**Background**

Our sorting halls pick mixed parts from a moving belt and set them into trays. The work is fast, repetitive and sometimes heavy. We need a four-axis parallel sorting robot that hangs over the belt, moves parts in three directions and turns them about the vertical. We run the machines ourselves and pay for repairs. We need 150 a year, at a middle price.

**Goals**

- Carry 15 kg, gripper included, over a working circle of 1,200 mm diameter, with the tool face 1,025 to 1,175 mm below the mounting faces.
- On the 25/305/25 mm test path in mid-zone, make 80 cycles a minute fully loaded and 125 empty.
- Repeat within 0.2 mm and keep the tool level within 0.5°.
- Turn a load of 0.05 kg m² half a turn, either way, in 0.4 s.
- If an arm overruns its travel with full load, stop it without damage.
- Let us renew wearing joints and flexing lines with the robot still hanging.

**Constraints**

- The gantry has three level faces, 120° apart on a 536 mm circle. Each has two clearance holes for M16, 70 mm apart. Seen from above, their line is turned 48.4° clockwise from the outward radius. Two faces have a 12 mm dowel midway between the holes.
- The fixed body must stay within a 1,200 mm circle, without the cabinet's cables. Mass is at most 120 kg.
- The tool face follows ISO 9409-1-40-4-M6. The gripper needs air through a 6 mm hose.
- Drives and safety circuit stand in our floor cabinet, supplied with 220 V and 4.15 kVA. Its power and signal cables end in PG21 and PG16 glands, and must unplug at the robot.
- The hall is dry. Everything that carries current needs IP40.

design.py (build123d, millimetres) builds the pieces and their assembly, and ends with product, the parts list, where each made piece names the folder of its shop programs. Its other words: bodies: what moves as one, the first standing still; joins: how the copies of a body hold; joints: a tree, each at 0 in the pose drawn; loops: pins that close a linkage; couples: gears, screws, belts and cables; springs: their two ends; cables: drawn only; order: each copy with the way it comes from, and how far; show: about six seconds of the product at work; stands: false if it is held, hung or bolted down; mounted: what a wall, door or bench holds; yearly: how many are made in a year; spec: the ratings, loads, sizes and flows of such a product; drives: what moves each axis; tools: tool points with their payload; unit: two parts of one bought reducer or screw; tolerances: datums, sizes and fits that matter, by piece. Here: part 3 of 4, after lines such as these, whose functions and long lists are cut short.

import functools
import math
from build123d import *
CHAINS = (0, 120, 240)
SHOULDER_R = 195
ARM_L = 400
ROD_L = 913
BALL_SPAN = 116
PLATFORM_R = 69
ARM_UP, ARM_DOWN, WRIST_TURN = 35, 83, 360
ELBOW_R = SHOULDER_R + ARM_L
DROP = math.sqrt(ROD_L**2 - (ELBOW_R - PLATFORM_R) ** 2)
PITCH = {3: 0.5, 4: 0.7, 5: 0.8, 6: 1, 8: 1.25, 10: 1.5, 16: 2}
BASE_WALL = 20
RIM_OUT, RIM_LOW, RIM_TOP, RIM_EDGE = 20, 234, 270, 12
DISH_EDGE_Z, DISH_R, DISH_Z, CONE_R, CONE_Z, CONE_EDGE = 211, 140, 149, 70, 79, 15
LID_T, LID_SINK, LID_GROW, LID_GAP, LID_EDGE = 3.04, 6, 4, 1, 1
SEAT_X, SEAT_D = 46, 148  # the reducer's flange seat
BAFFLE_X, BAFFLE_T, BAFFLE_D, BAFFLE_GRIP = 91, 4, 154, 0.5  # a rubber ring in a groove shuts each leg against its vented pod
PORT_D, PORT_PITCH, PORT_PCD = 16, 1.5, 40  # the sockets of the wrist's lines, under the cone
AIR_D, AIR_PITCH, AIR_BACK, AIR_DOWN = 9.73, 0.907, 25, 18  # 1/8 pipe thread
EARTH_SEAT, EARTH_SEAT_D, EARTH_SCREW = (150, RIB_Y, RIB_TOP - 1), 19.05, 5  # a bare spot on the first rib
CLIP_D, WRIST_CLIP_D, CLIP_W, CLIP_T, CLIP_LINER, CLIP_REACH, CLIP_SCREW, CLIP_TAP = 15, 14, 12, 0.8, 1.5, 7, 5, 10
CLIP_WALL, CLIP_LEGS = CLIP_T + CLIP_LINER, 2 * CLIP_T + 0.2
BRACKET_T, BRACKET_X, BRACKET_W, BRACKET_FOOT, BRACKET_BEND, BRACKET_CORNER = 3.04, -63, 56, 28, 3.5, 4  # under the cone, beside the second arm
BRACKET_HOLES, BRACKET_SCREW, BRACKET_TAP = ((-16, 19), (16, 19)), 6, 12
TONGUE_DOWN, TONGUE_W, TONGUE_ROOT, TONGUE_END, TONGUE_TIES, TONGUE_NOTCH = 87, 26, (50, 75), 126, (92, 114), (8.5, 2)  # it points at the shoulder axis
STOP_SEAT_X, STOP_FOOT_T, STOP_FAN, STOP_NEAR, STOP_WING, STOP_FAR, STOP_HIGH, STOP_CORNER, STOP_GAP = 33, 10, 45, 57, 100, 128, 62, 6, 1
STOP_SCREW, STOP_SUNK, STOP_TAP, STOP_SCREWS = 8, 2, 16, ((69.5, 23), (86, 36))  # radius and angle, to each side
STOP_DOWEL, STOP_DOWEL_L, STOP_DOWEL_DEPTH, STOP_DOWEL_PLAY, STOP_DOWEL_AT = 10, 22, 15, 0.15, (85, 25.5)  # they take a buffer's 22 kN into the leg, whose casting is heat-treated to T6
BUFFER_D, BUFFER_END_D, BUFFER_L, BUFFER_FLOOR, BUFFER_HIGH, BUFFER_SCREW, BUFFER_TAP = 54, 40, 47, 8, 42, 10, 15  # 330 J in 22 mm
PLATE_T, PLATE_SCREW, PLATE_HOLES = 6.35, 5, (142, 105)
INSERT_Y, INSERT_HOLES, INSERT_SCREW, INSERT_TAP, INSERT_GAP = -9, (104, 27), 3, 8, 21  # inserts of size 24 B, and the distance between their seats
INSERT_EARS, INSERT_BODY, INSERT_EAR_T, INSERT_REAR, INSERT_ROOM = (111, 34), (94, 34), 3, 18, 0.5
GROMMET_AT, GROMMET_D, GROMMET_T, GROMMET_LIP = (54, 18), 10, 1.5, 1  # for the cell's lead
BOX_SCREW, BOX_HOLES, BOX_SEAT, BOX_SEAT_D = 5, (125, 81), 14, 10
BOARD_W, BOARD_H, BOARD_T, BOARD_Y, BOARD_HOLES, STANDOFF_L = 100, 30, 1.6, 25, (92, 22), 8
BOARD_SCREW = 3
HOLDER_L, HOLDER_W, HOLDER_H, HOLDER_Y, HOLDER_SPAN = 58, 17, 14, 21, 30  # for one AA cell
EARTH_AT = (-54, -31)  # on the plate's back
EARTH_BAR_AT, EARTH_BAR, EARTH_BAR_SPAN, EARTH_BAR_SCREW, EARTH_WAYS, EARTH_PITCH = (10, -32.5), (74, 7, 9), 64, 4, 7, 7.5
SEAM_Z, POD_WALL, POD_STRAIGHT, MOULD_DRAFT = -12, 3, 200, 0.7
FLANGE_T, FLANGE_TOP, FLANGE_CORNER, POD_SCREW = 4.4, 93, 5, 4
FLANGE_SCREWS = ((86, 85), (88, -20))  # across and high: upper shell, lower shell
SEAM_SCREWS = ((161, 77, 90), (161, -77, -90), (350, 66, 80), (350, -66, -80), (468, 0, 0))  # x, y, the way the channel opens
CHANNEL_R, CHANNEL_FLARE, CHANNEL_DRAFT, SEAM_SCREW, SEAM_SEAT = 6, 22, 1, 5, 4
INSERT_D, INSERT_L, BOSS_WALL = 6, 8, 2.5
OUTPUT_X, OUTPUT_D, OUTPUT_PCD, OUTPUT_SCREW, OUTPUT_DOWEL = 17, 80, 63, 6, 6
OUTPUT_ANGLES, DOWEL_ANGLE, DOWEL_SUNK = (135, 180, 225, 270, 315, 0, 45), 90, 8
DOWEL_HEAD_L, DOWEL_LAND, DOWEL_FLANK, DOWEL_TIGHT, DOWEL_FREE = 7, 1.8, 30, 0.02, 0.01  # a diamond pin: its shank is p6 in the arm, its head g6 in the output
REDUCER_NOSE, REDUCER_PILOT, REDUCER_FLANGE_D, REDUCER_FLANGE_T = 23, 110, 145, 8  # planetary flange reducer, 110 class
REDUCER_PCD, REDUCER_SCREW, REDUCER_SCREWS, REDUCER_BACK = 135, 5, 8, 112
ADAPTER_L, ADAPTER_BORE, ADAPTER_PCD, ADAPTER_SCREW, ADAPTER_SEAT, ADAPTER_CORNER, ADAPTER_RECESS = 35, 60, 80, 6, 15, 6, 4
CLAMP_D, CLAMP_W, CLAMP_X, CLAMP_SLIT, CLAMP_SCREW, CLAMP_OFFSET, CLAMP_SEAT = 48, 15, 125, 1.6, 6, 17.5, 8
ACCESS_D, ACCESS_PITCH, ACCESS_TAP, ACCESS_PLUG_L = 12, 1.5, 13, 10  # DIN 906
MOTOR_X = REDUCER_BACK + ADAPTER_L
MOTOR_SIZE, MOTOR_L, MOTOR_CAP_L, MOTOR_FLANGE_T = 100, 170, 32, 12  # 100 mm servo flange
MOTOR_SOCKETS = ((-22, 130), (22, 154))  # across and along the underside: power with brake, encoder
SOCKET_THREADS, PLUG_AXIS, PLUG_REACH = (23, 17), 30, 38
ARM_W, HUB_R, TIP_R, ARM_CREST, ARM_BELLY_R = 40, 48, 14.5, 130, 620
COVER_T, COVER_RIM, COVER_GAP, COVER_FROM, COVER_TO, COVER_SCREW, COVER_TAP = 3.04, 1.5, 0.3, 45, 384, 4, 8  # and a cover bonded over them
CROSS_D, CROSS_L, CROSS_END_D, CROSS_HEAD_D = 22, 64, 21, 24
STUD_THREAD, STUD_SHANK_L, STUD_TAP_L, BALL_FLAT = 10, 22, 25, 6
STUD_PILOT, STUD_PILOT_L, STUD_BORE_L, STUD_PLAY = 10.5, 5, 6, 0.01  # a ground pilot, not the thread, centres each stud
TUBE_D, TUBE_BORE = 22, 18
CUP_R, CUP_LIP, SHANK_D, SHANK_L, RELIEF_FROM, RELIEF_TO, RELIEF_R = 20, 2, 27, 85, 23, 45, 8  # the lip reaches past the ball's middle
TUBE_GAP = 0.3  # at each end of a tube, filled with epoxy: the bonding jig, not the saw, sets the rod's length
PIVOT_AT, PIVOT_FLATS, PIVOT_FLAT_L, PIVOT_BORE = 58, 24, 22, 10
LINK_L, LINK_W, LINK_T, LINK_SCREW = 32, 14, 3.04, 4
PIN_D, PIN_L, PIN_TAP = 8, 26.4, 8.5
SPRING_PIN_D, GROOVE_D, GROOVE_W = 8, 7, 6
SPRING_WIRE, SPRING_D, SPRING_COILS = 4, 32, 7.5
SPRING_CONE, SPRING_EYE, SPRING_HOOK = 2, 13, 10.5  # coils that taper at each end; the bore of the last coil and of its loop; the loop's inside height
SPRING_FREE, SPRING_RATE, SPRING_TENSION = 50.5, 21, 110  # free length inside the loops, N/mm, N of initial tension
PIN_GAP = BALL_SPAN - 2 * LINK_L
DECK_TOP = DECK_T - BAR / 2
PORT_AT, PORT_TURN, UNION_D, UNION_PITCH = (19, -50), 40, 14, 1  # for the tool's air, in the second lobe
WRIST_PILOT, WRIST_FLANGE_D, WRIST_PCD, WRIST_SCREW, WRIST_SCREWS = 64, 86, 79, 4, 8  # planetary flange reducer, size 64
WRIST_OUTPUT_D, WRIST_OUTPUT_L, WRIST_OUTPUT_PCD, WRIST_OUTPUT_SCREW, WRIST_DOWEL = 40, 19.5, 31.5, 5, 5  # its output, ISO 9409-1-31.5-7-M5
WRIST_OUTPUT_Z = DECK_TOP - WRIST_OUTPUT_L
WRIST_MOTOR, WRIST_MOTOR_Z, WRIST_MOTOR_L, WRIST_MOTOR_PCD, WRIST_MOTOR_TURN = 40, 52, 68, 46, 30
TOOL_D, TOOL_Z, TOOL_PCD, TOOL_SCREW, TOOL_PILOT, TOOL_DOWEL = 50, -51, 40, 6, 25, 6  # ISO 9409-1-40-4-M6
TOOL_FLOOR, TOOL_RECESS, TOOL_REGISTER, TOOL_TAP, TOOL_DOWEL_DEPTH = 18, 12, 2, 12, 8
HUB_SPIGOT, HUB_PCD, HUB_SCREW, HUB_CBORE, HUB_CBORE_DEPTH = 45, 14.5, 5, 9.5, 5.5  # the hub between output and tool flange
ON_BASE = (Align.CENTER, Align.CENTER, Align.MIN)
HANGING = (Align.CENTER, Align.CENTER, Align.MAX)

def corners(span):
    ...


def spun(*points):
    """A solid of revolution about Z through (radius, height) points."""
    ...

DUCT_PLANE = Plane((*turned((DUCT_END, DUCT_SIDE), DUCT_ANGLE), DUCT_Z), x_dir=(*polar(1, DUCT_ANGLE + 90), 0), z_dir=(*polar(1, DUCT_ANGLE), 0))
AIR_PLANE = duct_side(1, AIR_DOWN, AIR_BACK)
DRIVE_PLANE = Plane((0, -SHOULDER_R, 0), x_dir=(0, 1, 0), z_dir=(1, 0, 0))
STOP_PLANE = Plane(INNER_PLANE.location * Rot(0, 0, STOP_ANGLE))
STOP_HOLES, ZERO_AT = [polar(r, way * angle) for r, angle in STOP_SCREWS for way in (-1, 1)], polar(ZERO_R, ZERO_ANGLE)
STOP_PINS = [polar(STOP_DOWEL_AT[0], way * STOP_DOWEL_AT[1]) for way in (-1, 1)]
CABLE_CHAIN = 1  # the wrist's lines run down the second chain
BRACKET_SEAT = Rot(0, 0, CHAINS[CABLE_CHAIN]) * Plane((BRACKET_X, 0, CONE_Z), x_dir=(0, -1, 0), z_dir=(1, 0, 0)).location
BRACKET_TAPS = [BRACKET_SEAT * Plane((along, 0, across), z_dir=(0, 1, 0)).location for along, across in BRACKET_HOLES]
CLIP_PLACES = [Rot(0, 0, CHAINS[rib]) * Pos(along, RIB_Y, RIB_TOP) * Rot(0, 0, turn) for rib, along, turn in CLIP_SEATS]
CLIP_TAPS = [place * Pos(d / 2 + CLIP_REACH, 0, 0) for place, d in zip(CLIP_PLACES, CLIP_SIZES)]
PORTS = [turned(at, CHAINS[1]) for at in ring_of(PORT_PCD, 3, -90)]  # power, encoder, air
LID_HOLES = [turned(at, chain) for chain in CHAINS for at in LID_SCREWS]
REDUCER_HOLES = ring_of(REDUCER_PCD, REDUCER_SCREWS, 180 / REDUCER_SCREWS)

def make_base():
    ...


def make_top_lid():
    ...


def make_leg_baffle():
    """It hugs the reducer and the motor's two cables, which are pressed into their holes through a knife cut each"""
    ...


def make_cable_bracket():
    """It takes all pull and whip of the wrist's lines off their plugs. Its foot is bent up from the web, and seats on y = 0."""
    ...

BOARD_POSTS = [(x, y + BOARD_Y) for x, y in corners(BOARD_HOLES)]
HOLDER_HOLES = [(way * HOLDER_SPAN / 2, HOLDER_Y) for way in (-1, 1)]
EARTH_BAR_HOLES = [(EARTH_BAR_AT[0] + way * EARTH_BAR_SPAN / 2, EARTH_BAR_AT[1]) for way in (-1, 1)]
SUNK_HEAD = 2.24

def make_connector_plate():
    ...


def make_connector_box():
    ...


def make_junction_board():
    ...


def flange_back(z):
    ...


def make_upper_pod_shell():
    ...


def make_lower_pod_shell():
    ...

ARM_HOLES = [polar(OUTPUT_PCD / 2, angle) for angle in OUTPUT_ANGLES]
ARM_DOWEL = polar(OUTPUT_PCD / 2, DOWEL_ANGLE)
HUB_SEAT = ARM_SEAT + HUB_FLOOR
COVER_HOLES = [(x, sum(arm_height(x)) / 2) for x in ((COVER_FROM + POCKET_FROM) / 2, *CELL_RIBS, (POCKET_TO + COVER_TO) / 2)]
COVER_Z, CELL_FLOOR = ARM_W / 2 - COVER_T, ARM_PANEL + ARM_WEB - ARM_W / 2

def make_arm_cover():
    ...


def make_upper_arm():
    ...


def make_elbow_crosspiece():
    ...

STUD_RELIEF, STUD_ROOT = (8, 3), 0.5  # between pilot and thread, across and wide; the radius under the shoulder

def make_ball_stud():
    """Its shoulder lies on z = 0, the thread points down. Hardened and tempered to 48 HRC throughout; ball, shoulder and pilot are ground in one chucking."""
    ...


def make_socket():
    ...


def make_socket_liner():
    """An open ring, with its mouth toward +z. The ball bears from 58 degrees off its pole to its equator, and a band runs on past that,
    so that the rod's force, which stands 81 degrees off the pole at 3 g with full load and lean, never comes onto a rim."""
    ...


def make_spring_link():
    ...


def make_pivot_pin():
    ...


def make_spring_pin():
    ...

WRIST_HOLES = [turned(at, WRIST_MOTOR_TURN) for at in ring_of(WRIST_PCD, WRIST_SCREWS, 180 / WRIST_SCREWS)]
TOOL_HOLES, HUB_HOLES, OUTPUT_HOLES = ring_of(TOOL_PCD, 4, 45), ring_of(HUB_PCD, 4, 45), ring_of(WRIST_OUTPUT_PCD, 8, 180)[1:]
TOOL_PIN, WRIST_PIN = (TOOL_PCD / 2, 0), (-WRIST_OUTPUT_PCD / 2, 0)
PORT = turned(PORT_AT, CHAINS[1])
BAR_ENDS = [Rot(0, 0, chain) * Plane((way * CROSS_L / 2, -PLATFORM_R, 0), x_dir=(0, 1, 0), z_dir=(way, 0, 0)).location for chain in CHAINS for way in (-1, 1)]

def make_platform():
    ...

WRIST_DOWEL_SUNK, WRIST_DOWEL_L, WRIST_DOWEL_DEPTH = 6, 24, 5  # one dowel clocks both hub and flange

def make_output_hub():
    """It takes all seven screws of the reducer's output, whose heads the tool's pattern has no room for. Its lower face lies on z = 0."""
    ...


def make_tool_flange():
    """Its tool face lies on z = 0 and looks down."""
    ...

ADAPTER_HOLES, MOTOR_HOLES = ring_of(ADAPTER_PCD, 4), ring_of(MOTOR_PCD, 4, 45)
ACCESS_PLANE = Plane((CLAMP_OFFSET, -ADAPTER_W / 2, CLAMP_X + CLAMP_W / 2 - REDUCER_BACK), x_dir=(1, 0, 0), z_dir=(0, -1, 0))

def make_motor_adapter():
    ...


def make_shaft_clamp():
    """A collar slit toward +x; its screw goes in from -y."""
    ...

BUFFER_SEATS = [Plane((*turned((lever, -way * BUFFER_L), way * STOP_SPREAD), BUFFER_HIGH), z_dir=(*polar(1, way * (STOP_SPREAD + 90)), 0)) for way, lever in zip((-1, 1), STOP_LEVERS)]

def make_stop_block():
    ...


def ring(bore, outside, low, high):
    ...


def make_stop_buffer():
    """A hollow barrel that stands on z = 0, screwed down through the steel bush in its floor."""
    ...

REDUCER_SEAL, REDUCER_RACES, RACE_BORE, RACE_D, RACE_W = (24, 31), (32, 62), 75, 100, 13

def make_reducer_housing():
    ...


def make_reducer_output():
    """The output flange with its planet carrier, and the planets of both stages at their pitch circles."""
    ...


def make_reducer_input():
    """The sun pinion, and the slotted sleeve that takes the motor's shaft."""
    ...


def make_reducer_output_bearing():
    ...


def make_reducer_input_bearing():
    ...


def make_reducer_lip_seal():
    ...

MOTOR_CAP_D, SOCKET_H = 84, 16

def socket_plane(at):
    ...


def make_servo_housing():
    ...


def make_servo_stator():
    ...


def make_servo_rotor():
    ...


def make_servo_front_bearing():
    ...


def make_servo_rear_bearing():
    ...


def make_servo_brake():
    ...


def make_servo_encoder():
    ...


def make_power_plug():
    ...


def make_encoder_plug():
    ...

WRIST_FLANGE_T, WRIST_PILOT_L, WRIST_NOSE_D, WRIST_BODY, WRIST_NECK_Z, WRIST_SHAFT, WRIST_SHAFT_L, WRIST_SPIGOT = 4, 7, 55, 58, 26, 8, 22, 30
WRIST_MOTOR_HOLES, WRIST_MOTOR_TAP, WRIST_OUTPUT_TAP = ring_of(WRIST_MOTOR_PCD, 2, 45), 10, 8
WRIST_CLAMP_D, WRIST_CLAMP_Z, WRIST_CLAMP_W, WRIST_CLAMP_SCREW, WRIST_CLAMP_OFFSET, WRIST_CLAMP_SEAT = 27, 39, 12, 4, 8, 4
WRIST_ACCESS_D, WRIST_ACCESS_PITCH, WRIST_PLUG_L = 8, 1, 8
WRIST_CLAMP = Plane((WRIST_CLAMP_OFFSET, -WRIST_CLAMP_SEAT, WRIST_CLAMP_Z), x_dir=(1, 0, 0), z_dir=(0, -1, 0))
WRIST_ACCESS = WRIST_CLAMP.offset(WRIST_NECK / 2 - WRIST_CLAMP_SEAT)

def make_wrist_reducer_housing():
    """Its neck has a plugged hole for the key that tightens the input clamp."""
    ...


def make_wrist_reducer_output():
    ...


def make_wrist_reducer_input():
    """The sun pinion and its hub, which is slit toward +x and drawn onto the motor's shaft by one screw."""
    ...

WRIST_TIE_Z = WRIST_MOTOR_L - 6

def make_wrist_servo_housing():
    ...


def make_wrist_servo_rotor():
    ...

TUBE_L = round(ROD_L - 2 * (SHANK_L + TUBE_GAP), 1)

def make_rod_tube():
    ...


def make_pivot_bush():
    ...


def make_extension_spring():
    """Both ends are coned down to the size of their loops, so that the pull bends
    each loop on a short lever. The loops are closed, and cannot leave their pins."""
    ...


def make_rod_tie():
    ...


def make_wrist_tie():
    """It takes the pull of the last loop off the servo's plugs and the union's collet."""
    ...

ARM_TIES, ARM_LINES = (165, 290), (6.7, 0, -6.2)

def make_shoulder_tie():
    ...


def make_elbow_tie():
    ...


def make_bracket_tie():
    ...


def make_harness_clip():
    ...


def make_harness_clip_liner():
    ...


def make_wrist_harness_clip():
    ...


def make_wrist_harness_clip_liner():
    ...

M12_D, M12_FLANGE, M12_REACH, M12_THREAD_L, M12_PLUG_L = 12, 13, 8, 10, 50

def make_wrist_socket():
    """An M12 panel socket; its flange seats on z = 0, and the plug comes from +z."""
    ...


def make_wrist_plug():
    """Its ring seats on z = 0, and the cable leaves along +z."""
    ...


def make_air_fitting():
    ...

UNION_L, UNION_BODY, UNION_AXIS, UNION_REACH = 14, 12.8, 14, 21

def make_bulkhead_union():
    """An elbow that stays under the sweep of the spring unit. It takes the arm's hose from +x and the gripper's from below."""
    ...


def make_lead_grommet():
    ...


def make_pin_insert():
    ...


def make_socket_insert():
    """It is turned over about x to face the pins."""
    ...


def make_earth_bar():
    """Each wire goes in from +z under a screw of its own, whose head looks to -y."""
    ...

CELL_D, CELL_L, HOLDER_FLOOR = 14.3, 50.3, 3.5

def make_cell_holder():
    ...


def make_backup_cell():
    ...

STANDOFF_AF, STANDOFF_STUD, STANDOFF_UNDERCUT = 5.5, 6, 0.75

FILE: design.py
def make_board_standoff():
    with BuildPart() as standoff:
        Cylinder(0.59 * STANDOFF_AF, STANDOFF_L, align=ON_BASE)
        chamfer(standoff.edges().filter_by(GeomType.CIRCLE), 0.08 * STANDOFF_AF)
        with BuildSketch():
            RegularPolygon(STANDOFF_AF / 2, 6, major_radius=False, rotation=30)
        extrude(amount=STANDOFF_L, mode=Mode.INTERSECT)
        with Locations((0, 0, STANDOFF_L)):
            Cylinder(BOARD_SCREW / 2, STANDOFF_STUD, align=HANGING, mode=Mode.SUBTRACT)
        Cylinder(BOARD_SCREW / 2 - 0.65 * PITCH[BOARD_SCREW], STANDOFF_UNDERCUT, align=HANGING)
        with Locations((0, 0, -STANDOFF_UNDERCUT)):
            Cylinder(BOARD_SCREW / 2, STANDOFF_STUD - STANDOFF_UNDERCUT, align=HANGING)
        chamfer(standoff.edges().group_by(Axis.Z)[0], 0.6 * PITCH[BOARD_SCREW])
    return standoff.part


LUG_HOLE, LUG_W, LUG_T, LUG_END, LUG_TUBE, LUG_BORE, LUG_BARREL = 5.3, 8.5, 1.7, 15.75, 4.8, 3.1, 7


def make_earth_terminal():
    barrel = Plane.YZ.offset(LUG_END - LUG_BARREL)
    with BuildPart() as lug:
        with BuildSketch():
            Circle(LUG_W / 2)
            with Locations((LUG_W / 4, 0)):
                Rectangle(LUG_W / 2 + 0.2, LUG_W)
            Circle(LUG_HOLE / 2, mode=Mode.SUBTRACT)
        extrude(amount=LUG_T)
        with BuildSketch(Plane.YZ.offset(LUG_W / 2)), Locations((0, LUG_T / 2)):
            RectangleRounded(LUG_W, LUG_T, 0.2 * LUG_T)
        with BuildSketch(barrel), Locations((0, LUG_TUBE / 2)):
            RectangleRounded(LUG_TUBE, LUG_TUBE, LUG_TUBE / 2 - 0.02)
        loft()
        with BuildSketch(barrel), Locations((0, LUG_TUBE / 2)):
            Circle(LUG_TUBE / 2)
        extrude(amount=LUG_BARREL)
        with BuildSketch(barrel), Locations((0, LUG_TUBE / 2)):
            Circle(LUG_BORE / 2)
        extrude(amount=LUG_BARREL, mode=Mode.SUBTRACT)
        with Locations((LUG_END - LUG_BARREL + 1.3, 0, LUG_TUBE)):
            Cylinder(0.8, LUG_TUBE, mode=Mode.SUBTRACT)
    return lug.part


WASHER_D, WASHER_T, WASHER_W = 9.2, 1.2, 1.8


def make_earth_washer():
    with BuildPart() as washer:
        add(ring(WASHER_D - 2 * WASHER_W, WASHER_D, 0, WASHER_T))
        with Locations(Location((WASHER_D / 2, 0, WASHER_T / 2), (30, 0, 0))):
            Box(WASHER_D / 2, 0.3, 4 * WASHER_T, mode=Mode.SUBTRACT)
    return washer.part


def taper_plug(d, pitch, length):
    with BuildPart() as plug:
        Cylinder(d / 2, length, align=HANGING)  # its thread tapers 1:16
        chamfer(plug.edges().filter_by(GeomType.CIRCLE), 0.6 * pitch)
        with BuildSketch():
            RegularPolygon(d / 4, 6, major_radius=False)
        extrude(amount=-length / 2, mode=Mode.SUBTRACT)
    return plug.part


def make_access_plug():
    return taper_plug(ACCESS_D, ACCESS_PITCH, ACCESS_PLUG_L)


def make_wrist_access_plug():
    return taper_plug(WRIST_ACCESS_D, WRIST_ACCESS_PITCH, WRIST_PLUG_L)


# ======== Standard fasteners ========

CAP_HEAD, HEX_KEY = {3: 5.5, 4: 7, 5: 8.5, 6: 10, 8: 13, 10: 16}, {3: 2.5, 4: 3, 5: 4, 6: 5, 8: 6, 10: 8}


def screw(d, length, head, key, depth):
    """The shank points to -z; head is its outline, from the shank to the top."""
    tip = min(0.12 * d, 0.6)
    with BuildPart() as part:
        add(spun((0, -length), (d / 2 - tip, -length), (d / 2, tip - length), *head, (0, head[-1][1])))
        with BuildSketch(Plane.XY.offset(head[-1][1])):
            RegularPolygon(key / 2, 6, major_radius=False)
        extrude(amount=-depth, mode=Mode.SUBTRACT)
    return part.part


def cap_screw(d, length):
    r = CAP_HEAD[d] / 2
    return screw(d, length, [(d / 2, 0), (r, 0), (r, 0.9 * d), (0.9 * r, d)], HEX_KEY[d], 0.55 * d)


def button_screw(d, length):
    return screw(d, length, [(d / 2, 0), (0.95 * d, 0), (0.95 * d, 0.08 * d), (0.8 * d, 0.3 * d), (0.42 * d, 0.55 * d)], {3: 2, 4: 2.5, 5: 3}[d], 0.35 * d)


def sunk_screw(d, length):
    return screw(d, length, [(d / 2, (1 - SUNK_HEAD) * d / 2), (SUNK_HEAD * d / 2, 0)], {4: 2.5, 5: 3, 8: 5}[d], 0.44 * d)


def dowel(d, length):
    return spun((0, 0), (0.4 * d, 0), (d / 2, d / 10), (d / 2, length - d / 10), (0.4 * d, length), (0, length))


def make_arm_dowel():
    """The shank points to -z. The head is relieved along y, toward the pilot, so that it sets only the angle."""
    shank, head, tip = (OUTPUT_DOWEL + DOWEL_TIGHT) / 2, (OUTPUT_DOWEL - DOWEL_FREE) / 2, OUTPUT_DOWEL / 10
    slope = math.tan(math.radians(DOWEL_FLANK))
    reach = math.sqrt(head**2 - DOWEL_LAND**2 / 4) + DOWEL_LAND / 2 / slope
    with BuildPart() as pin:
        add(spun((0, -DOWEL_SUNK), (shank - tip, -DOWEL_SUNK), (shank, tip - DOWEL_SUNK), (shank, 0), (head, 0), (head, DOWEL_HEAD_L - 2 * tip), (head - tip, DOWEL_HEAD_L), (0, DOWEL_HEAD_L)))
        with BuildSketch():
            Circle(OUTPUT_DOWEL)
            Polygon((reach, 0), (0, reach * slope), (-reach, 0), (0, -reach * slope), align=None, mode=Mode.SUBTRACT)
        extrude(amount=DOWEL_HEAD_L, mode=Mode.SUBTRACT)
    return pin.part


def make_stop_dowel():
    return dowel(STOP_DOWEL, STOP_DOWEL_L)


def make_shell_insert():
    return ring(SEAM_SCREW, INSERT_D, -INSERT_L, 0)


# ======== Where everything stands ========

ROOT = Pos(0, 0, DROP - TOOL_Z)
FLIP = Rot(0, 180, 0)
CHAIN = [ROOT * Rot(0, 0, chain) for chain in CHAINS]
DRIVE = [chain * DRIVE_PLANE.location for chain in CHAIN]
MOTOR = [drive * Pos(0, 0, MOTOR_X) for drive in DRIVE]
POD = [chain * Pos(0, -SHOULDER_R, 0) for chain in CHAIN]
ARM = [chain * Plane((0, -SHOULDER_R, 0), x_dir=(0, -1, 0), z_dir=(-1, 0, 0)).location for chain in CHAIN]
STOPS = [chain * STOP_PLANE.location for chain in CHAIN]
BUFFERS = [stop * seat.location for stop in STOPS for seat in BUFFER_SEATS]
UNDER_CONE = [ROOT * Pos(*at, CONE_Z) * FLIP for at in PORTS]
BRACKET, CLIPS = ROOT * BRACKET_SEAT, [ROOT * place for place in CLIP_PLACES]
DUCT = ROOT * DUCT_PLANE.location
PLATE = DUCT * Pos(0, 0, PLATE_T)
BOARD = DUCT * Pos(0, BOARD_Y, -STANDOFF_L) * FLIP
LID = ROOT * Pos(0, 0, RIM_TOP - LID_SINK)
DECK = ROOT * Pos(0, 0, -DROP)
WRIST = DECK * Rot(0, 0, WRIST_MOTOR_TURN)
TOOL = DECK * Pos(0, 0, TOOL_Z)
HUB = TOOL * Pos(0, 0, TOOL_FLOOR)
PINS, HOOD = PLATE * Pos(0, INSERT_Y), PLATE * Pos(0, INSERT_Y, INSERT_GAP) * Rot(180, 0, 0)
BAR_SEAT = DUCT * Pos(*EARTH_BAR_AT) * FLIP
EARTHS = [DUCT * Pos(*EARTH_AT) * FLIP * Rot(0, 0, 90), ROOT * Pos(EARTH_SEAT) * Rot(0, 0, -90)]

WAYS = (-1, 1)
ALONG_ROD = Vector(0, ELBOW_R - PLATFORM_R, -DROP).normalized()
ROD_ENDS = ((Vector(0, -ELBOW_R, 0), ALONG_ROD), (Vector(0, -PLATFORM_R, -DROP), -ALONG_ROD))
SOCKETS = [chain * Plane(end + (way * BALL_SPAN / 2, 0, 0), x_dir=(-way, 0, 0), z_dir=along).location for chain in CHAIN for way in WAYS for end, along in ROD_ENDS]
PIVOTS = [socket * Plane((0, 0, PIVOT_AT), x_dir=(1, 0, 0), z_dir=(0, 1, 0)).location for socket in SOCKETS]
SPRING_UNITS = [chain * Plane(end + along * PIVOT_AT, x_dir=(1, 0, 0), z_dir=ALONG_ROD.cross(Vector(1, 0, 0))).location for chain in CHAIN for end, along in ROD_ENDS]
ROD_TIES, BUNDLE_TURN = (190, ROD_L / 2, ROD_L - 250), 180
CABLE_ROD = SOCKETS[4 * CABLE_CHAIN] * Rot(0, 0, BUNDLE_TURN)
UNION = DECK * Pos(*PORT, DECK_TOP) * Rot(0, 0, CHAINS[CABLE_CHAIN] + PORT_TURN)
FACES = (Pos(), Rot(180, 0, 0))
CROSS_ENDS = [face * Pos(0, 0, CROSS_L / 2) for face in FACES]


def spread(frames, points, z=0, turn=Pos()):
    return [frame * Pos(x, y, z) * turn for frame in frames for x, y in points]


def flange_seats(pod, upper):
    across, high = FLANGE_SCREWS[not upper]
    nearest = high - math.copysign(CAP_HEAD[POD_SCREW] / 4, high - SEAM_Z)
    return [pod * Pos(flange_back(nearest), way * across, high) * Rot(0, 90, 0) for way in WAYS]


PLACES = {
    "Base": [ROOT],
    "Top lid": [LID],
    "Lid screw": spread([LID], LID_HOLES, LID_T),
    "Wrist power socket": UNDER_CONE[:1],
    "Wrist encoder socket": UNDER_CONE[1:2],
    "Wrist power plug": spread(UNDER_CONE[:1], [(0, 0)], M12_FLANGE),
    "Wrist encoder plug": spread(UNDER_CONE[1:2], [(0, 0)], M12_FLANGE),
    "Air fitting": [port * side for port in (ROOT * AIR_PLANE.location, UNDER_CONE[2]) for side in (Pos(), Pos(0, 0, -BASE_WALL) * FLIP)],
    "Harness clip": CLIPS[:-1],
    "Harness clip liner": CLIPS[:-1],
    "Wrist harness clip": CLIPS[-1:],
    "Wrist harness clip liner": CLIPS[-1:],
    "Clip screw": [ROOT * tap * Pos(0, 0, CLIP_LEGS) for tap in CLIP_TAPS],
    "Cable bracket": [BRACKET],
    "Bracket screw": [ROOT * tap * Pos(0, 0, BRACKET_T) for tap in BRACKET_TAPS],
    "Connector plate": [DUCT],
    "Lead grommet": spread([DUCT], [GROMMET_AT]),
    "Plate screw": spread([PLATE], corners(PLATE_HOLES)),
    "Connector box": [PLATE],
    "Box screw": spread([PLATE], corners(BOX_HOLES), BOX_SEAT),
    "Pin insert": [PINS],
    "Socket insert": [HOOD],
    "Insert screw": spread([PINS, HOOD], corners(INSERT_HOLES), INSERT_EAR_T),
    "Earth bar": [BAR_SEAT],
    "Earth bar screw": spread([DUCT], EARTH_BAR_HOLES, -EARTH_BAR[2], FLIP),
    "Junction board": [BOARD],
    "Board standoff": spread([DUCT], BOARD_POSTS, 0, FLIP),
    "Board screw": spread([BOARD], corners(BOARD_HOLES), BOARD_T),
    "Cell holder": spread([PLATE], [(0, HOLDER_Y)]),
    "Holder screw": spread([PLATE], HOLDER_HOLES, 1.5),
    "Backup cell": spread([PLATE], [(-CELL_L / 2, HOLDER_Y)], HOLDER_FLOOR + CELL_D / 2, Rot(0, 90, 0)),
    "Earth terminal": EARTHS,
    "Earth washer": spread(EARTHS, [(0, 0)], LUG_T),
    "Earth screw": spread(EARTHS, [(0, 0)], LUG_T + WASHER_T),
    "Stop block": STOPS,
    "Stop screw": spread(STOPS, STOP_HOLES, STOP_FOOT_T - STOP_SUNK),
    "Stop dowel": spread(STOPS, STOP_PINS, -STOP_DOWEL_DEPTH),
    "Stop buffer": BUFFERS,
    "Buffer screw": spread(BUFFERS, [(0, 0)], BUFFER_FLOOR),
    "Reducer housing": DRIVE,
    "Reducer output": DRIVE,
    "Reducer input": DRIVE,
    "Reducer output bearing": [drive * Pos(0, 0, z) for drive in DRIVE for z in REDUCER_RACES],
    "Reducer input bearing": DRIVE,
    "Reducer lip seal": DRIVE,
    "Reducer screw": spread(DRIVE, REDUCER_HOLES, SEAT_X + REDUCER_FLANGE_T),
    "Leg baffle": spread(DRIVE, [(0, 0)], BAFFLE_X),
    "Motor adapter": spread(DRIVE, [(0, 0)], REDUCER_BACK),
    "Adapter screw": spread(DRIVE, ADAPTER_HOLES, REDUCER_BACK + ADAPTER_SEAT),
    "Access plug": spread(DRIVE, [(0, 0)], REDUCER_BACK, ACCESS_PLANE.location),
    "Shaft clamp": spread(DRIVE, [(0, 0)], CLAMP_X),
    "Clamp screw": spread(DRIVE, [(CLAMP_OFFSET, -CLAMP_SEAT)], CLAMP_X + CLAMP_W / 2, Rot(90, 0, 0)),
    "Servo housing": MOTOR,
    "Servo stator": MOTOR,
    "Servo rotor": MOTOR,
    "Servo front bearing": MOTOR,
    "Servo rear bearing": MOTOR,
    "Servo brake": MOTOR,
    "Servo encoder": MOTOR,
    "Motor screw": spread(MOTOR, MOTOR_HOLES, MOTOR_FLANGE_T),
    "Power plug": [motor * socket_plane(MOTOR_SOCKETS[0]).location for motor in MOTOR],
    "Encoder plug": [motor * socket_plane(MOTOR_SOCKETS[1]).location for motor in MOTOR],
    "Upper pod shell": POD,
    "Lower pod shell": POD,
    "Shell insert": spread(POD, [at[:2] for at in SEAM_SCREWS], SEAM_Z, FLIP),
    "Seam screw": spread(POD, [at[:2] for at in SEAM_SCREWS], SEAM_Z - SEAM_SEAT, FLIP),
    "Flange screw": [seat for pod in POD for upper in (True, False) for seat in flange_seats(pod, upper)],
    "Upper arm": ARM,
    "Arm cover": spread(ARM, [(0, 0)], COVER_Z),
    "Cover screw": spread(ARM, COVER_HOLES, ARM_W / 2),
    "Arm dowel": spread(DRIVE, [ARM_DOWEL], OUTPUT_X),
    "Arm screw": spread(ARM, ARM_HOLES, HUB_SEAT),
    "Elbow crosspiece": spread(ARM, [(ARM_L, 0)]),
    "Ball stud": [arm * Pos(ARM_L, 0, 0) * end for arm in ARM for end in CROSS_ENDS] + [DECK * end for end in BAR_ENDS],
    "Rod tube": [socket * Pos(0, 0, SHANK_L + TUBE_GAP) for socket in SOCKETS[::2]],
    "Socket": SOCKETS,
    "Socket liner": [socket * Plane.YZ.location for socket in SOCKETS],
    "Pivot bush": [pivot * face * Pos(0, 0, PIVOT_FLATS / 2) for pivot in PIVOTS for face in FACES],
    "Pivot pin": spread(SPRING_UNITS, [(way * BALL_SPAN / 2, 0) for way in WAYS]),
    "Spring pin": spread(SPRING_UNITS, [(way * PIN_GAP / 2, 0) for way in WAYS]),
    "Spring link": [unit * face * Pos(way * (PIN_GAP + LINK_L) / 2, 0, PIN_L / 2) for unit in SPRING_UNITS for face in FACES for way in WAYS],
    "Link screw": [unit * face * Pos(way * span / 2, 0, PIN_L / 2 + LINK_T) for unit in SPRING_UNITS for face in FACES for way in WAYS for span in (BALL_SPAN, PIN_GAP)],
    "Extension spring": SPRING_UNITS,
    "Platform": [DECK],
    "Bulkhead union": [UNION],
    "Wrist reducer housing": [WRIST],
    "Wrist reducer output": [DECK],
    "Wrist reducer input": [WRIST],
    "Wrist reducer screw": spread([DECK], WRIST_HOLES, DECK_TOP + WRIST_FLANGE_T),
    "Wrist clamp screw": [WRIST * WRIST_CLAMP.location],
    "Wrist access plug": [WRIST * WRIST_ACCESS.offset(WRIST_ACCESS_PITCH).location],
    "Wrist servo housing": [WRIST * Pos(0, 0, WRIST_MOTOR_Z)],
    "Wrist servo rotor": [WRIST * Pos(0, 0, WRIST_MOTOR_Z)],
    "Wrist servo screw": spread([WRIST], WRIST_MOTOR_HOLES, WRIST_MOTOR_Z + 5),
    "Output hub": [HUB],
    "Output screw": spread([HUB], OUTPUT_HOLES, HUB_CBORE_DEPTH, FLIP),
    "Tool flange": [TOOL],
    "Flange dowel": spread([DECK], [WRIST_PIN], WRIST_OUTPUT_Z + WRIST_DOWEL_SUNK - WRIST_DOWEL_L),
    "Tool flange screw": spread([TOOL], HUB_HOLES, TOOL_RECESS, FLIP),
    "Bracket tie": [BRACKET * Plane((x, TONGUE_DOWN, BRACKET_T / 2), x_dir=(0, 0, 1), z_dir=(1, 0, 0)).location for x in TONGUE_TIES],
    "Shoulder tie": [ARM[CABLE_CHAIN] * Pos(ARM_TIES[0], 0, 0) * Rot(0, -90, 0)],
    "Elbow tie": [ARM[CABLE_CHAIN] * Pos(ARM_TIES[1], 0, 0) * Rot(0, -90, 0)],
    "Rod tie": [CABLE_ROD * Pos(0, 0, z) for z in ROD_TIES],
    "Wrist tie": [WRIST * Pos(0, 0, WRIST_MOTOR_Z + WRIST_TIE_Z)],
}

# Screws and ball studs are set with medium thread lock; the shells' screws have a nylon patch instead, since liquid lock cracks ABS.
# N m: ball studs 30, stop and buffer screws 25, motor screws 20, arm, adapter and clamp screws 14, reducer, output, tool flange and bracket screws 8,
#   clip screws 4, M4 3 (on the spring links 2), M3 1.5, on the shells 1.
SCREWS = {  # standard, thread, length
    "Lid screw": ("ISO7380", 5, 10),
    "Plate screw": ("ISO10642", 5, 16),
    "Box screw": ("ISO4762", 5, 20),
    "Board screw": ("ISO7380", 3, 6),
    "Holder screw": ("ISO7380", 3, 6),
    "Earth screw": ("ISO4762", EARTH_SCREW, 8),
    "Earth bar screw": ("ISO4762", EARTH_BAR_SCREW, 14),
    "Insert screw": ("ISO4762", INSERT_SCREW, 8),
    "Clip screw": ("ISO7380", CLIP_SCREW, 10),
    "Bracket screw": ("ISO4762", BRACKET_SCREW, 12),
    "Stop screw": ("ISO10642", STOP_SCREW, 20),
    "Buffer screw": ("ISO4762", BUFFER_SCREW, 20),
    "Cover screw": ("ISO10642", COVER_SCREW, 10),
    "Reducer screw": ("ISO4762", 5, 20),
    "Adapter screw": ("ISO4762", 6, 25),
    "Clamp screw": ("ISO4762", 6, 20),
    "Motor screw": ("ISO4762", 8, 25),
    "Seam screw": ("ISO4762", 5, 10),
    "Flange screw": ("ISO4762", 4, 10),
    "Arm screw": ("ISO4762", 6, 25),
    "Link screw": ("ISO7380", LINK_SCREW, 10),
    "Wrist reducer screw": ("ISO4762", WRIST_SCREW, 12),
    "Wrist clamp screw": ("ISO4762", WRIST_CLAMP_SCREW, 12),
    "Wrist servo screw": ("ISO4762", 4, 12),
    "Output screw": ("ISO4762", WRIST_OUTPUT_SCREW, 16),
    "Tool flange screw": ("ISO4762", HUB_SCREW, 16),
}
DOWELS = {"Flange dowel": (WRIST_DOWEL, WRIST_DOWEL_L)}


def placed(name, make=None):
    """All copies of a piece, each in its place."""
    if name in SCREWS:
        standard, d, length = SCREWS[name]
        piece = {"ISO4762": cap_screw, "ISO7380": button_screw, "ISO10642": sunk_screw}[standard](d, length)
    else:
        piece = dowel(*DOWELS[name]) if name in DOWELS else make()
    return [place * piece for place in PLACES[name]]


if __name__ == "__main__":
    assembly = Compound(children=[
        *placed("Base", make_base),  # Base
        *placed("Top lid", make_top_lid),  # Top lid
        *placed("Lid screw"),  # Lid screw
        *placed("Wrist power socket", make_wrist_socket),  # Wrist power socket
        *placed("Wrist encoder socket", make_wrist_socket),  # Wrist encoder socket
        *placed("Wrist power plug", make_wrist_plug),  # Wrist power plug
        *placed("Wrist encoder plug", make_wrist_plug),  # Wrist encoder plug
        *placed("Air fitting", make_air_fitting),  # Air fitting
        *placed("Harness clip", make_harness_clip),  # Harness clip
        *placed("Harness clip liner", make_harness_clip_liner),  # Harness clip liner
        *placed("Wrist harness clip", make_wrist_harness_clip),  # Wrist harness clip
        *placed("Wrist harness clip liner", make_wrist_harness_clip_liner),  # Wrist harness clip liner
        *placed("Clip screw"),  # Clip screw
        *placed("Cable bracket", make_cable_bracket),  # Cable bracket
        *placed("Bracket screw"),  # Bracket screw
        *placed("Connector plate", make_connector_plate),  # Connector plate
        *placed("Lead grommet", make_lead_grommet),  # Lead grommet
        *placed("Plate screw"),  # Plate screw
        *placed("Connector box", make_connector_box),  # Connector box
        *placed("Box screw"),  # Box screw
        *placed("Pin insert", make_pin_insert),  # Pin insert
        *placed("Socket insert", make_socket_insert),  # Socket insert
        *placed("Insert screw"),  # Insert screw
        *placed("Earth bar", make_earth_bar),  # Earth bar
        *placed("Earth bar screw"),  # Earth bar screw
        *placed("Junction board", make_junction_board),  # Junction board
        *placed("Board standoff", make_board_standoff),  # Board standoff
        *placed("Board screw"),  # Board screw
        *placed("Cell holder", make_cell_holder),  # Cell holder
        *placed("Holder screw"),  # Holder screw
        *placed("Backup cell", make_backup_cell),  # Backup cell
        *placed("Earth terminal", make_earth_terminal),  # Earth terminal
        *placed("Earth washer", make_earth_washer),  # Earth washer
        *placed("Earth screw"),  # Earth screw
        *placed("Stop block", make_stop_block),  # Stop block
        *placed("Stop screw"),  # Stop screw
        *placed("Stop dowel", make_stop_dowel),  # Stop dowel
        *placed("Stop buffer", make_stop_buffer),  # Stop buffer
        *placed("Buffer screw"),  # Buffer screw
        *placed("Reducer housing", make_reducer_housing),  # Reducer housing
        *placed("Reducer output", make_reducer_output),  # Reducer output
        *placed("Reducer input", make_reducer_input),  # Reducer input
        *placed("Reducer output bearing", make_reducer_output_bearing),  # Reducer output bearing
        *placed("Reducer input bearing", make_reducer_input_bearing),  # Reducer input bearing
        *placed("Reducer lip seal", make_reducer_lip_seal),  # Reducer lip seal
        *placed("Reducer screw"),  # Reducer screw
        *placed("Leg baffle", make_leg_baffle),  # Leg baffle
        *placed("Motor adapter", make_motor_adapter),  # Motor adapter
        *placed("Adapter screw"),  # Adapter screw
        *placed("Access plug", make_access_plug),  # Access plug
        *placed("Shaft clamp", make_shaft_clamp),  # Shaft clamp
        *placed("Clamp screw"),  # Clamp screw
        *placed("Servo housing", make_servo_housing),  # Servo housing
        *placed("Servo stator", make_servo_stator),  # Servo stator
        *placed("Servo rotor", make_servo_rotor),  # Servo rotor
        *placed("Servo front bearing", make_servo_front_bearing),  # Servo front bearing
        *placed("Servo rear bearing", make_servo_rear_bearing),  # Servo rear bearing
        *placed("Servo brake", make_servo_brake),  # Servo brake
        *placed("Servo encoder", make_servo_encoder),  # Servo encoder
        *placed("Motor screw"),  # Motor screw
        *placed("Power plug", make_power_plug),  # Power plug
        *placed("Encoder plug", make_encoder_plug),  # Encoder plug
        *placed("Upper pod shell", make_upper_pod_shell),  # Upper pod shell
        *placed("Lower pod shell", make_lower_pod_shell),  # Lower pod shell
        *placed("Shell insert", make_shell_insert),  # Shell insert
        *placed("Seam screw"),  # Seam screw
        *placed("Flange screw"),  # Flange screw
        *placed("Upper arm", make_upper_arm),  # Upper arm
        *placed("Arm cover", make_arm_cover),  # Arm cover
        *placed("Cover screw"),  # Cover screw
        *placed("Arm dowel", make_arm_dowel),  # Arm dowel
        *placed("Arm screw"),  # Arm screw
        *placed("Elbow crosspiece", make_elbow_crosspiece),  # Elbow crosspiece
        *placed("Ball stud", make_ball_stud),  # Ball stud
        *placed("Rod tube", make_rod_tube),  # Rod tube
        *placed("Socket", make_socket),  # Socket
        *placed("Socket liner", make_socket_liner),  # Socket liner
        *placed("Pivot bush", make_pivot_bush),  # Pivot bush
        *placed("Pivot pin", make_pivot_pin),  # Pivot pin
        *placed("Spring pin", make_spring_pin),  # Spring pin
        *placed("Spring link", make_spring_link),  # Spring link
        *placed("Link screw"),  # Link screw
        *placed("Extension spring", make_extension_spring),  # Extension spring
        *placed("Platform", make_platform),  # Platform
        *placed("Bulkhead union", make_bulkhead_union),  # Bulkhead union

        *placed("Wrist reducer housing", make_wrist_reducer_housing),  # Wrist reducer housing
        *placed("Wrist reducer output", make_wrist_reducer_output),  # Wrist reducer output
        *placed("Wrist reducer input", make_wrist_reducer_input),  # Wrist reducer input
        *placed("Wrist reducer screw"),  # Wrist reducer screw
        *placed("Wrist clamp screw"),  # Wrist clamp screw
        *placed("Wrist access plug", make_wrist_access_plug),  # Wrist access plug
        *placed("Wrist servo housing", make_wrist_servo_housing),  # Wrist servo housing
        *placed("Wrist servo rotor", make_wrist_servo_rotor),  # Wrist servo rotor
        *placed("Wrist servo screw"),  # Wrist servo screw
        *placed("Output hub", make_output_hub),  # Output hub
        *placed("Output screw"),  # Output screw
        *placed("Tool flange", make_tool_flange),  # Tool flange
        *placed("Flange dowel"),  # Flange dowel
        *placed("Tool flange screw"),  # Tool flange screw
        *placed("Bracket tie", make_bracket_tie),  # Bracket tie
        *placed("Shoulder tie", make_shoulder_tie),  # Shoulder tie
        *placed("Elbow tie", make_elbow_tie),  # Elbow tie
        *placed("Rod tie", make_rod_tie),  # Rod tie
        *placed("Wrist tie", make_wrist_tie),  # Wrist tie
    ])


# ======== The product ========


def copies(name, part=0, of=1):
    """The names of a piece's copies, or one of several equal shares of them."""
    count = len(PLACES[name]) // of
    return [f"{name}-{part * count + k + 1}" for k in range(count)]


def shares(names, part, of):
    return [copy for name in names for copy in copies(name, part, of)]


def point(frame, at=(0, 0, 0)):
    return [round(v, 4) for v in (frame * Pos(*at)).position]


def heading(frame, way=(0, 0, 1)):
    return [round(v, 6) for v in ((frame * Pos(*way)).position - frame.position).normalized()]


def thread(d, frame, length, male=False, pitch=None):
    """A thread that runs from a frame's origin toward its -z."""
    return {"male": male, "d": d, "pitch": pitch or PITCH[d], "from": point(frame), "to": point(frame, (0, 0, -length))}


def stud_thread(seat):
    return thread(STUD_THREAD, seat * Pos(0, 0, -STUD_BORE_L), STUD_TAP_L - STUD_BORE_L)


def made(name, material, finish, **more):
    return {name: {"folder": name.lower().replace(" ", "_"), "material": material, "finish": finish, **more}}


def bought(name, sold_as, material, finish, grams, **more):
    return {name: {"bought": sold_as, "material": material, "finish": finish, "grams": grams, **more}}


RED, BLACK_PAINT, BLACK_ANODISE = "#d8141c paint", "black paint", "black anodised"
ARM_REDUCER = "planetary gearbox, flange output, size 110, two stages, ratio 40, 1 arcmin, 260 N m rated, 520 N m peak"
ARM_SERVO = "AC servo motor 100 mm flange, low inertia, 1.3 kW, 220 V, 4.14 N m rated, 12.4 N m peak, 5000 rpm, with 24 V brake 8 N m and absolute encoder"
WRIST_REDUCER = "planetary gearbox, flange output, size 64, two stages, ratio 25, 55 N m rated, 100 N m peak, tilting moment 110 N m, with input clamp"
WRIST_SERVO = "AC servo motor 40 mm flange, 100 W, 220 V, 0.32 N m rated, 0.95 N m peak, 5000 rpm, with absolute encoder"
P_CLIP = f"P-clip {{}} mm, band {CLIP_W} wide, rubber-lined steel, M{CLIP_SCREW}"
TIE = dict(material="pa66", finish="black plastic", grams=3, flexible=True)
INSERT_24B = "heavy-duty connector insert, size 24 B, keyed, {}: 12 x 40 A 690 V, 8 x 10 A 250 V, 20 x 4 A 50 V, leading earth for 6 mm2"
M12_THREADS = [thread(PORT_D, Pos(), M12_THREAD_L, True, PORT_PITCH), thread(M12_D, Pos(0, 0, M12_FLANGE), M12_REACH + 1, False, 1)]
BLACK_SCREWS = ("Plate screw", "Box screw", "Lid screw", "Reducer screw", "Adapter screw", "Clamp screw", "Motor screw", "Arm screw", "Wrist reducer screw", "Wrist servo screw", "Tool flange screw",
                "Stop screw", "Buffer screw", "Cover screw", "Wrist clamp screw", "Output screw", "Bracket screw")

PIECES = {
    **made("Base", "aluminium A356", RED),
    **made("Top lid", "mild steel S235", RED),
    **made("Connector plate", "mild steel S235", BLACK_PAINT),
    **made("Connector box", "aluminium A356", BLACK_PAINT),
    **made("Junction board", "FR4", "green"),
    **made("Cable bracket", "mild steel S235", BLACK_PAINT),
    **made("Leg baffle", "rubber EPDM", "black rubber"),
    **made("Stop block", "aluminium 7075-T6", BLACK_ANODISE),
    **made("Motor adapter", "aluminium 6061-T6", "aluminium"),
    **made("Shaft clamp", "steel C45", "blackened steel"),
    **made("Upper pod shell", "ABS", "#d8141c plastic"),
    **made("Lower pod shell", "ABS", "black plastic"),
    **made("Upper arm", "aluminium 6061-T6", BLACK_ANODISE),
    **made("Arm cover", "aluminium 6061-T6", BLACK_ANODISE),
    **made("Elbow crosspiece", "aluminium 7075-T6", BLACK_ANODISE, threads=[stud_thread(end) for end in CROSS_ENDS]),
    **made("Ball stud", "stainless steel 420", "stainless steel", threads=[thread(STUD_THREAD, Pos(0, 0, -STUD_PILOT_L - STUD_RELIEF[1]), STUD_SHANK_L - STUD_PILOT_L - STUD_RELIEF[1], True)]),
    **made("Socket", "aluminium 6061-T6", BLACK_ANODISE),
    **made("Socket liner", "acetal (POM)", "black plastic"),
    **made("Spring link", "mild steel S235", "blackened steel"),
    **made("Pivot pin", "stainless steel 303", "stainless steel"),
    **made("Spring pin", "stainless steel 303", "stainless steel"),
    **made("Platform", "aluminium 7075-T6", BLACK_ANODISE, threads=[stud_thread(end) for end in BAR_ENDS]),
    **made("Output hub", "aluminium 7075-T6", BLACK_ANODISE),
    **made("Tool flange", "aluminium 7075-T6", BLACK_ANODISE),
    **bought("Reducer housing", ARM_REDUCER, "steel", "blackened steel", 2900, threads=[thread(ADAPTER_SCREW, Pos(*at, REDUCER_BACK), 13) for at in ADAPTER_HOLES]),
    **bought("Reducer output", ARM_REDUCER, "steel", "blackened steel", 2550, threads=[thread(OUTPUT_SCREW, Pos(*at, OUTPUT_X) * FLIP, 13.5) for at in ARM_HOLES]),
    **bought("Reducer input", ARM_REDUCER, "steel", "steel", 115),
    **bought("Reducer output bearing", ARM_REDUCER, "bearing steel 100Cr6", "steel", 290),
    **bought("Reducer input bearing", ARM_REDUCER, "bearing steel 100Cr6", "steel", 80),
    **bought("Reducer lip seal", ARM_REDUCER, "rubber NBR", "black rubber", 25),
    **bought("Servo housing", ARM_SERVO, "aluminium", BLACK_PAINT, 1500, threads=[thread(d, socket_plane(at).offset(SOCKET_H).location, 10, True, 1) for at, d in zip(MOTOR_SOCKETS, SOCKET_THREADS)]),
    **bought("Servo stator", ARM_SERVO, "electrical steel and copper", "copper", 2700),
    **bought("Servo rotor", ARM_SERVO, "steel with magnets", "steel", 1420),
    **bought("Servo front bearing", ARM_SERVO, "bearing steel 100Cr6", "steel", 105),
    **bought("Servo rear bearing", ARM_SERVO, "bearing steel 100Cr6", "steel", 45),
    **bought("Servo brake", ARM_SERVO, "steel", "zinc steel", 900),
    **bought("Servo encoder", ARM_SERVO, "plastic", "dark grey plastic", 60),
    **bought("Power plug", "angled circular plug M23, keyed, 8 pins, 630 V 28 A, with cable clamp", "zinc", BLACK_PAINT, 90, threads=[thread(SOCKET_THREADS[0], Pos(0, 0, SOCKET_H), 10, False, 1)]),
    **bought("Encoder plug", "angled circular plug M17, keyed, 12 pins, 60 V 3 A, with cable clamp", "zinc", BLACK_PAINT, 45, threads=[thread(SOCKET_THREADS[1], Pos(0, 0, SOCKET_H), 10, False, 1)]),
    **bought("Wrist reducer housing", WRIST_REDUCER, "steel", "blackened steel", 640, threads=[*(thread(4, Pos(*at, WRIST_MOTOR_Z), WRIST_MOTOR_TAP) for at in WRIST_MOTOR_HOLES), thread(WRIST_ACCESS_D, WRIST_ACCESS.location, WRIST_PLUG_L, False, WRIST_ACCESS_PITCH)]),
    **bought("Wrist reducer output", WRIST_REDUCER, "steel", "steel", 520, threads=[thread(WRIST_OUTPUT_SCREW, Pos(*at, WRIST_OUTPUT_Z) * FLIP, WRIST_OUTPUT_TAP + 1) for at in OUTPUT_HOLES]),
    **bought("Wrist reducer input", WRIST_REDUCER, "steel", "steel", 65, threads=[thread(WRIST_CLAMP_SCREW, WRIST_CLAMP.offset(-WRIST_CLAMP_SEAT - 0.5).location, 8.5)]),
    **bought("Wrist servo housing", WRIST_SERVO, "aluminium", BLACK_PAINT, 310),
    **bought("Wrist servo rotor", WRIST_SERVO, "steel with magnets", "steel", 100),
    **bought("Stop dowel", f"dowel pin, hardened and ground, {STOP_DOWEL} m6 x {STOP_DOWEL_L}", "tool steel O1", "steel", 13.3),
    **bought("Arm dowel", f"diamond locating pin, hardened and ground, head {OUTPUT_DOWEL} g6 x {DOWEL_HEAD_L}, shank {OUTPUT_DOWEL} p6 x {DOWEL_SUNK}", "tool steel O1", "steel", 2.9),
    **bought("Rod tube", f"carbon fibre tube {TUBE_D} x {TUBE_BORE}, roll-wrapped, high modulus, 230 GPa along the tube, cut to {TUBE_L}", "carbon fibre", "#1c1d1f plastic", 145),
    **bought("Pivot bush", "flanged plain bush 8 x 10 x 7.5, flange 15, plastic", "filled pa6 with solid lubricant", "dark grey plastic", 0.45),
    **bought("Extension spring", f"extension spring with coned ends, wire {SPRING_WIRE}, outer {SPRING_D}, {SPRING_COILS} coils, of which {SPRING_CONE} at each end taper to a closed full loop of {SPRING_EYE} inside, "
             f"free length {SPRING_FREE}, {SPRING_RATE} N/mm, initial tension {SPRING_TENSION} N, EN 10270-1 SH", "spring steel", "blackened steel", 67),
    **bought("Wrist power socket", "circular panel socket M12 S, keyed, 3 pins and leading earth, 630 V 12 A, screened", "brass", "nickel", 22, threads=M12_THREADS),
    **bought("Wrist encoder socket", "circular panel socket M12 A, keyed, 8 pins, 30 V 2 A, screened", "brass", "nickel", 20, threads=M12_THREADS),
    **bought("Wrist power plug", "circular cable plug M12 S, keyed, 3 pins and leading earth, 630 V 12 A, screened, with cable clamp", "zinc", BLACK_PAINT, 40, threads=[thread(M12_D, Pos(), M12_REACH, True, 1)]),
    **bought("Wrist encoder plug", "circular cable plug M12 A, keyed, 8 pins, 30 V 2 A, screened, with cable clamp", "zinc", BLACK_PAINT, 38, threads=[thread(M12_D, Pos(), M12_REACH, True, 1)]),
    **bought("Stop buffer", f"profile damper {BUFFER_D} x {BUFFER_L} with steel bush for M{BUFFER_SCREW}, stroke 22, 200 J a stroke, 330 J in an emergency, 22 kN", "TPE", "black rubber", 70),
    **bought("Air fitting", "push-in pneumatic fitting R1/8 with thread sealant, 6 mm tube, straight, 10 bar", "brass", "black plastic", 14, threads=[thread(AIR_D, Pos(), 6, True, AIR_PITCH)]),
    **bought("Bulkhead union", "push-in pneumatic bulkhead elbow union M14 x 1, swivelling, 6 mm tube at both ends, 10 bar", "brass", "black plastic", 26, threads=[thread(UNION_D, Pos(), UNION_L, True, UNION_PITCH)]),
    **bought("Lead grommet", "grommet for a 10 mm hole in a 6.4 mm panel, bore 6, EPDM", "rubber EPDM", "black rubber", 0.8),
    **bought("Pin insert", INSERT_24B.format("pins"), "PC V0", "dark grey plastic", 190),
    **bought("Socket insert", INSERT_24B.format("sockets"), "PC V0", "dark grey plastic", 200),
    **bought("Earth bar", f"earth terminal bar, brass, {EARTH_WAYS} ways for 1 to 10 mm2, with its clamping screws", "brass", "brass", 32),
    **bought("Cell holder", "battery holder 1 x AA, with leads", "PP", "black plastic", 6),
    **bought("Backup cell", "lithium thionyl chloride cell ER14505 (AA), 3.6 V, 2.6 Ah, primary", "steel", "purple plastic", 18),
    **bought("Board standoff", "male-female hexagon standoff M3 x 8 + 6, 5.5 across flats, brass", "brass", "brass", 1.78, threads=[thread(BOARD_SCREW, Pos(0, 0, -STANDOFF_UNDERCUT), STANDOFF_STUD - STANDOFF_UNDERCUT, True), thread(BOARD_SCREW, Pos(0, 0, STANDOFF_L), STANDOFF_STUD)]),
    **bought("Earth terminal", "bare ring terminal 4 mm2, M5", "copper, tinned", "tin", 1.5),
    **bought("Earth washer", "spring lock washer M5, DIN 127 B, 5.1 x 9.2 x 1.2", "zinc steel", "zinc steel", 0.364),
    **bought("Access plug", "taper screw plug DIN906 M12x1.5, steel, hexagon socket 6", "mild steel S235", "blackened steel", 6.9, threads=[{**thread(ACCESS_D, Pos(), ACCESS_PLUG_L, True, ACCESS_PITCH), "taper": "1:16"}]),
    **bought("Wrist access plug", "taper screw plug DIN906 M8x1, steel, hexagon socket 4", "mild steel S235", "blackened steel", 2.6, threads=[{**thread(WRIST_ACCESS_D, Pos(), WRIST_PLUG_L, True, WRIST_ACCESS_PITCH), "taper": "1:16"}]),
    **bought("Harness clip", P_CLIP.format(CLIP_D), "zinc steel", "zinc steel", 6.6),
    **bought("Harness clip liner", P_CLIP.format(CLIP_D), "rubber", "black rubber", 1.6, flexible=True),
    **bought("Wrist harness clip", P_CLIP.format(WRIST_CLIP_D), "zinc steel", "zinc steel", 6.3),
    **bought("Wrist harness clip liner", P_CLIP.format(WRIST_CLIP_D), "rubber", "black rubber", 1.5, flexible=True),
    **bought("Bracket tie", "cable tie 7.6 x 200, nylon, 530 N", **TIE),
    **bought("Shoulder tie", "cable tie 7.6 x 300, nylon, 530 N", **TIE),
    **bought("Elbow tie", "cable tie 7.6 x 250, nylon, 530 N", **TIE),
    **bought("Rod tie", "cable tie 7.6 x 200, nylon, 530 N", **TIE),
    **bought("Wrist tie", "cable tie 7.6 x 250, nylon, 530 N", **TIE),
    "Shell insert": {"bought": f"INSERT M{SEAM_SCREW}x{INSERT_L}"},
    **{name: {"bought": f"{standard} M{d}x{length}", "finish": "blackened steel" if name in BLACK_SCREWS else "stainless steel"} for name, (standard, d, length) in SCREWS.items()},
    **{name: {"bought": f"ISO2338 {d}x{length}"} for name, (d, length) in DOWELS.items()},
}

REDUCER_PARTS = ("Reducer housing", "Reducer output", "Reducer input", "Reducer output bearing", "Reducer input bearing", "Reducer lip seal")
SERVO_PARTS = ("Servo housing", "Servo stator", "Servo rotor", "Servo front bearing", "Servo rear bearing", "Servo brake", "Servo encoder")
EARTH_PARTS = ("Earth terminal", "Earth washer", "Earth screw")
UNIT_PARTS = ("Pivot pin", "Spring pin", "Spring link", "Link screw", "Extension spring")
RODS = [f"rod {k + 1} {side}" for k in range(3) for side in ("left", "right")]
UNITS = [f"spring unit {k + 1} {end}" for k in range(3) for end in ("upper", "lower")]
BALL_SWING = 45  # the working zone needs 41

BODIES, JOINTS, LOOPS, JOINS = {"frame": ["Base-1"]}, [], [], []
for k in range(3):
    arm, rotor, n = f"arm {k + 1}", f"rotor {k + 1}", k + 1
    BODIES[arm] = shares(("Upper arm", "Arm cover", "Cover screw", "Reducer output", "Arm dowel", "Arm screw", "Elbow crosspiece"), k, 3) + copies("Ball stud", k, 6)
    BODIES[rotor] = shares(("Servo rotor", "Reducer input", "Shaft clamp", "Clamp screw"), k, 3)
    JOINTS.append({"name": f"axis {n}", "type": "hinge", "on": "frame", "moves": arm, "at": point(DRIVE[k], (0, 0, OUTPUT_X)), "axis": heading(DRIVE[k]), "range": [-ARM_UP, ARM_DOWN]})
    JOINTS.append({"name": rotor, "type": "hinge", "on": "frame", "moves": rotor, "at": point(MOTOR[k]), "axis": heading(MOTOR[k])})
    JOINS += [[f"Elbow crosspiece-{n}", f"Upper arm-{n}", "press"], [f"Arm dowel-{n}", f"Upper arm-{n}", "press"], [f"Arm cover-{n}", f"Upper arm-{n}", "glue"]]  # toughened epoxy
    JOINS += [[f"Shaft clamp-{n}", f"Reducer input-{n}", "clamp"], [f"Reducer input-{n}", f"Servo rotor-{n}", "clamp"]]
    JOINS += [[insert, f"Upper pod shell-{n}", "press"] for insert in copies("Shell insert", k, 3)]  # knurled, and melted in
for k, rod in enumerate(RODS):
    BODIES[rod] = shares(("Rod tube", "Socket", "Socket liner", "Pivot bush"), k, 6)
    JOINTS.append({"name": f"elbow of {rod}", "type": "ball", "on": f"arm {k // 2 + 1}", "moves": rod, "at": point(SOCKETS[2 * k]), "axis": heading(SOCKETS[2 * k], (1, 0, 0)), "range": [-BALL_SWING, BALL_SWING]})
    if k:
        LOOPS.append({"between": [rod, "platform"], "type": "ball", "at": point(SOCKETS[2 * k + 1])})
for k in range(12):
    JOINS += [[f"Socket-{k + 1}", f"Rod tube-{k // 2 + 1}", "glue"], [f"Socket liner-{k + 1}", f"Socket-{k + 1}", "press"]]
    JOINS += [[bush, f"Socket-{k + 1}", "press"] for bush in copies("Pivot bush", k, 12)]
BODIES["platform"] = shares(("Platform", "Wrist reducer housing", "Wrist reducer screw", "Wrist servo housing", "Wrist servo screw", "Wrist access plug", "Wrist tie", "Bulkhead union"), 0, 1) + copies("Ball stud", 1, 2)
BODIES["tool"] = shares(("Tool flange", "Output hub", "Output screw", "Wrist reducer output", "Flange dowel", "Tool flange screw"), 0, 1)
BODIES["wrist rotor"] = ["Wrist servo rotor-1", "Wrist reducer input-1", "Wrist clamp screw-1"]
BODIES[f"arm {CABLE_CHAIN + 1}"] += ["Shoulder tie-1", "Elbow tie-1"]
BODIES[RODS[2 * CABLE_CHAIN]] += copies("Rod tie")
JOINTS.append({"name": "platform ball", "type": "ball", "on": RODS[0], "moves": "platform", "at": point(SOCKETS[1]), "axis": heading(SOCKETS[1], (1, 0, 0)), "range": [-BALL_SWING, BALL_SWING]})
JOINTS.append({"name": "axis 4", "type": "hinge", "on": "platform", "moves": "tool", "at": point(DECK, (0, 0, WRIST_OUTPUT_Z)), "axis": [0, 0, 1], "range": [-WRIST_TURN, WRIST_TURN]})
JOINTS.append({"name": "wrist rotor", "type": "hinge", "on": "platform", "moves": "wrist rotor", "at": point(DECK, (0, 0, WRIST_MOTOR_Z)), "axis": [0, 0, 1]})
SPRINGS = []
for k, unit in enumerate(UNITS):
    left = 4 * (k // 2) + k % 2
    BODIES[unit] = shares(UNIT_PARTS, k, 6)
    JOINTS.append({"name": unit, "type": "hinge", "on": RODS[left // 2], "moves": unit, "at": point(PIVOTS[left]), "axis": heading(PIVOTS[left]), "range": [-BALL_SWING, BALL_SWING]})
    LOOPS += [{"between": [unit, RODS[left // 2 + 1]], "at": point(PIVOTS[left + 2] * face, (0, 0, PIVOT_FLATS / 2 - 2)), "axis": heading(PIVOTS[left + 2])} for face in FACES]
    ends = [[unit, point(SPRING_UNITS[k], (way * (PIN_GAP + GROOVE_D) / 2, 0, 0))] for way in WAYS]
    SPRINGS.append({"copy": f"Extension spring-{k + 1}", "from": ends[0], "to": ends[1]})
JOINS += [["Flange dowel-1", "Wrist reducer output-1", "press"], ["Wrist reducer input-1", "Wrist servo rotor-1", "clamp"], ["Backup cell-1", "Cell holder-1", "snap"]]
JOINS += [["Lead grommet-1", "Connector plate-1", "snap"], ["Wrist tie-1", "Wrist servo housing-1", "tie"]]
JOINS += [[pin, "Base-1", "press"] for pin in copies("Stop dowel")]
JOINS += [[baffle, "Base-1", "snap"] for baffle in copies("Leg baffle")] + [[tie, "Cable bracket-1", "tie"] for tie in copies("Bracket tie")]
JOINS += [[f"{tie}-1", f"Upper arm-{CABLE_CHAIN + 1}", "tie"] for tie in ("Shoulder tie", "Elbow tie")] + [[tie, f"Rod tube-{2 * CABLE_CHAIN + 1}", "tie"] for tie in copies("Rod tie")]


def put(names, frame, way=(0, 0, 1), travel=40):
    return {"put": names if isinstance(names, list) else [names], "from": heading(frame, way), "travel": travel}


def fit(name, part=0, of=1, travel=40):
    """Copies that all go in along their own axis."""
    return put(copies(name, part, of), PLACES[name][part * len(PLACES[name]) // of], travel=travel)


def led(names, frame, *moves):
    return {"put": names, "path": [[round(a - b, 4) for a, b in zip(point(frame, move), point(frame))] for move in moves]}
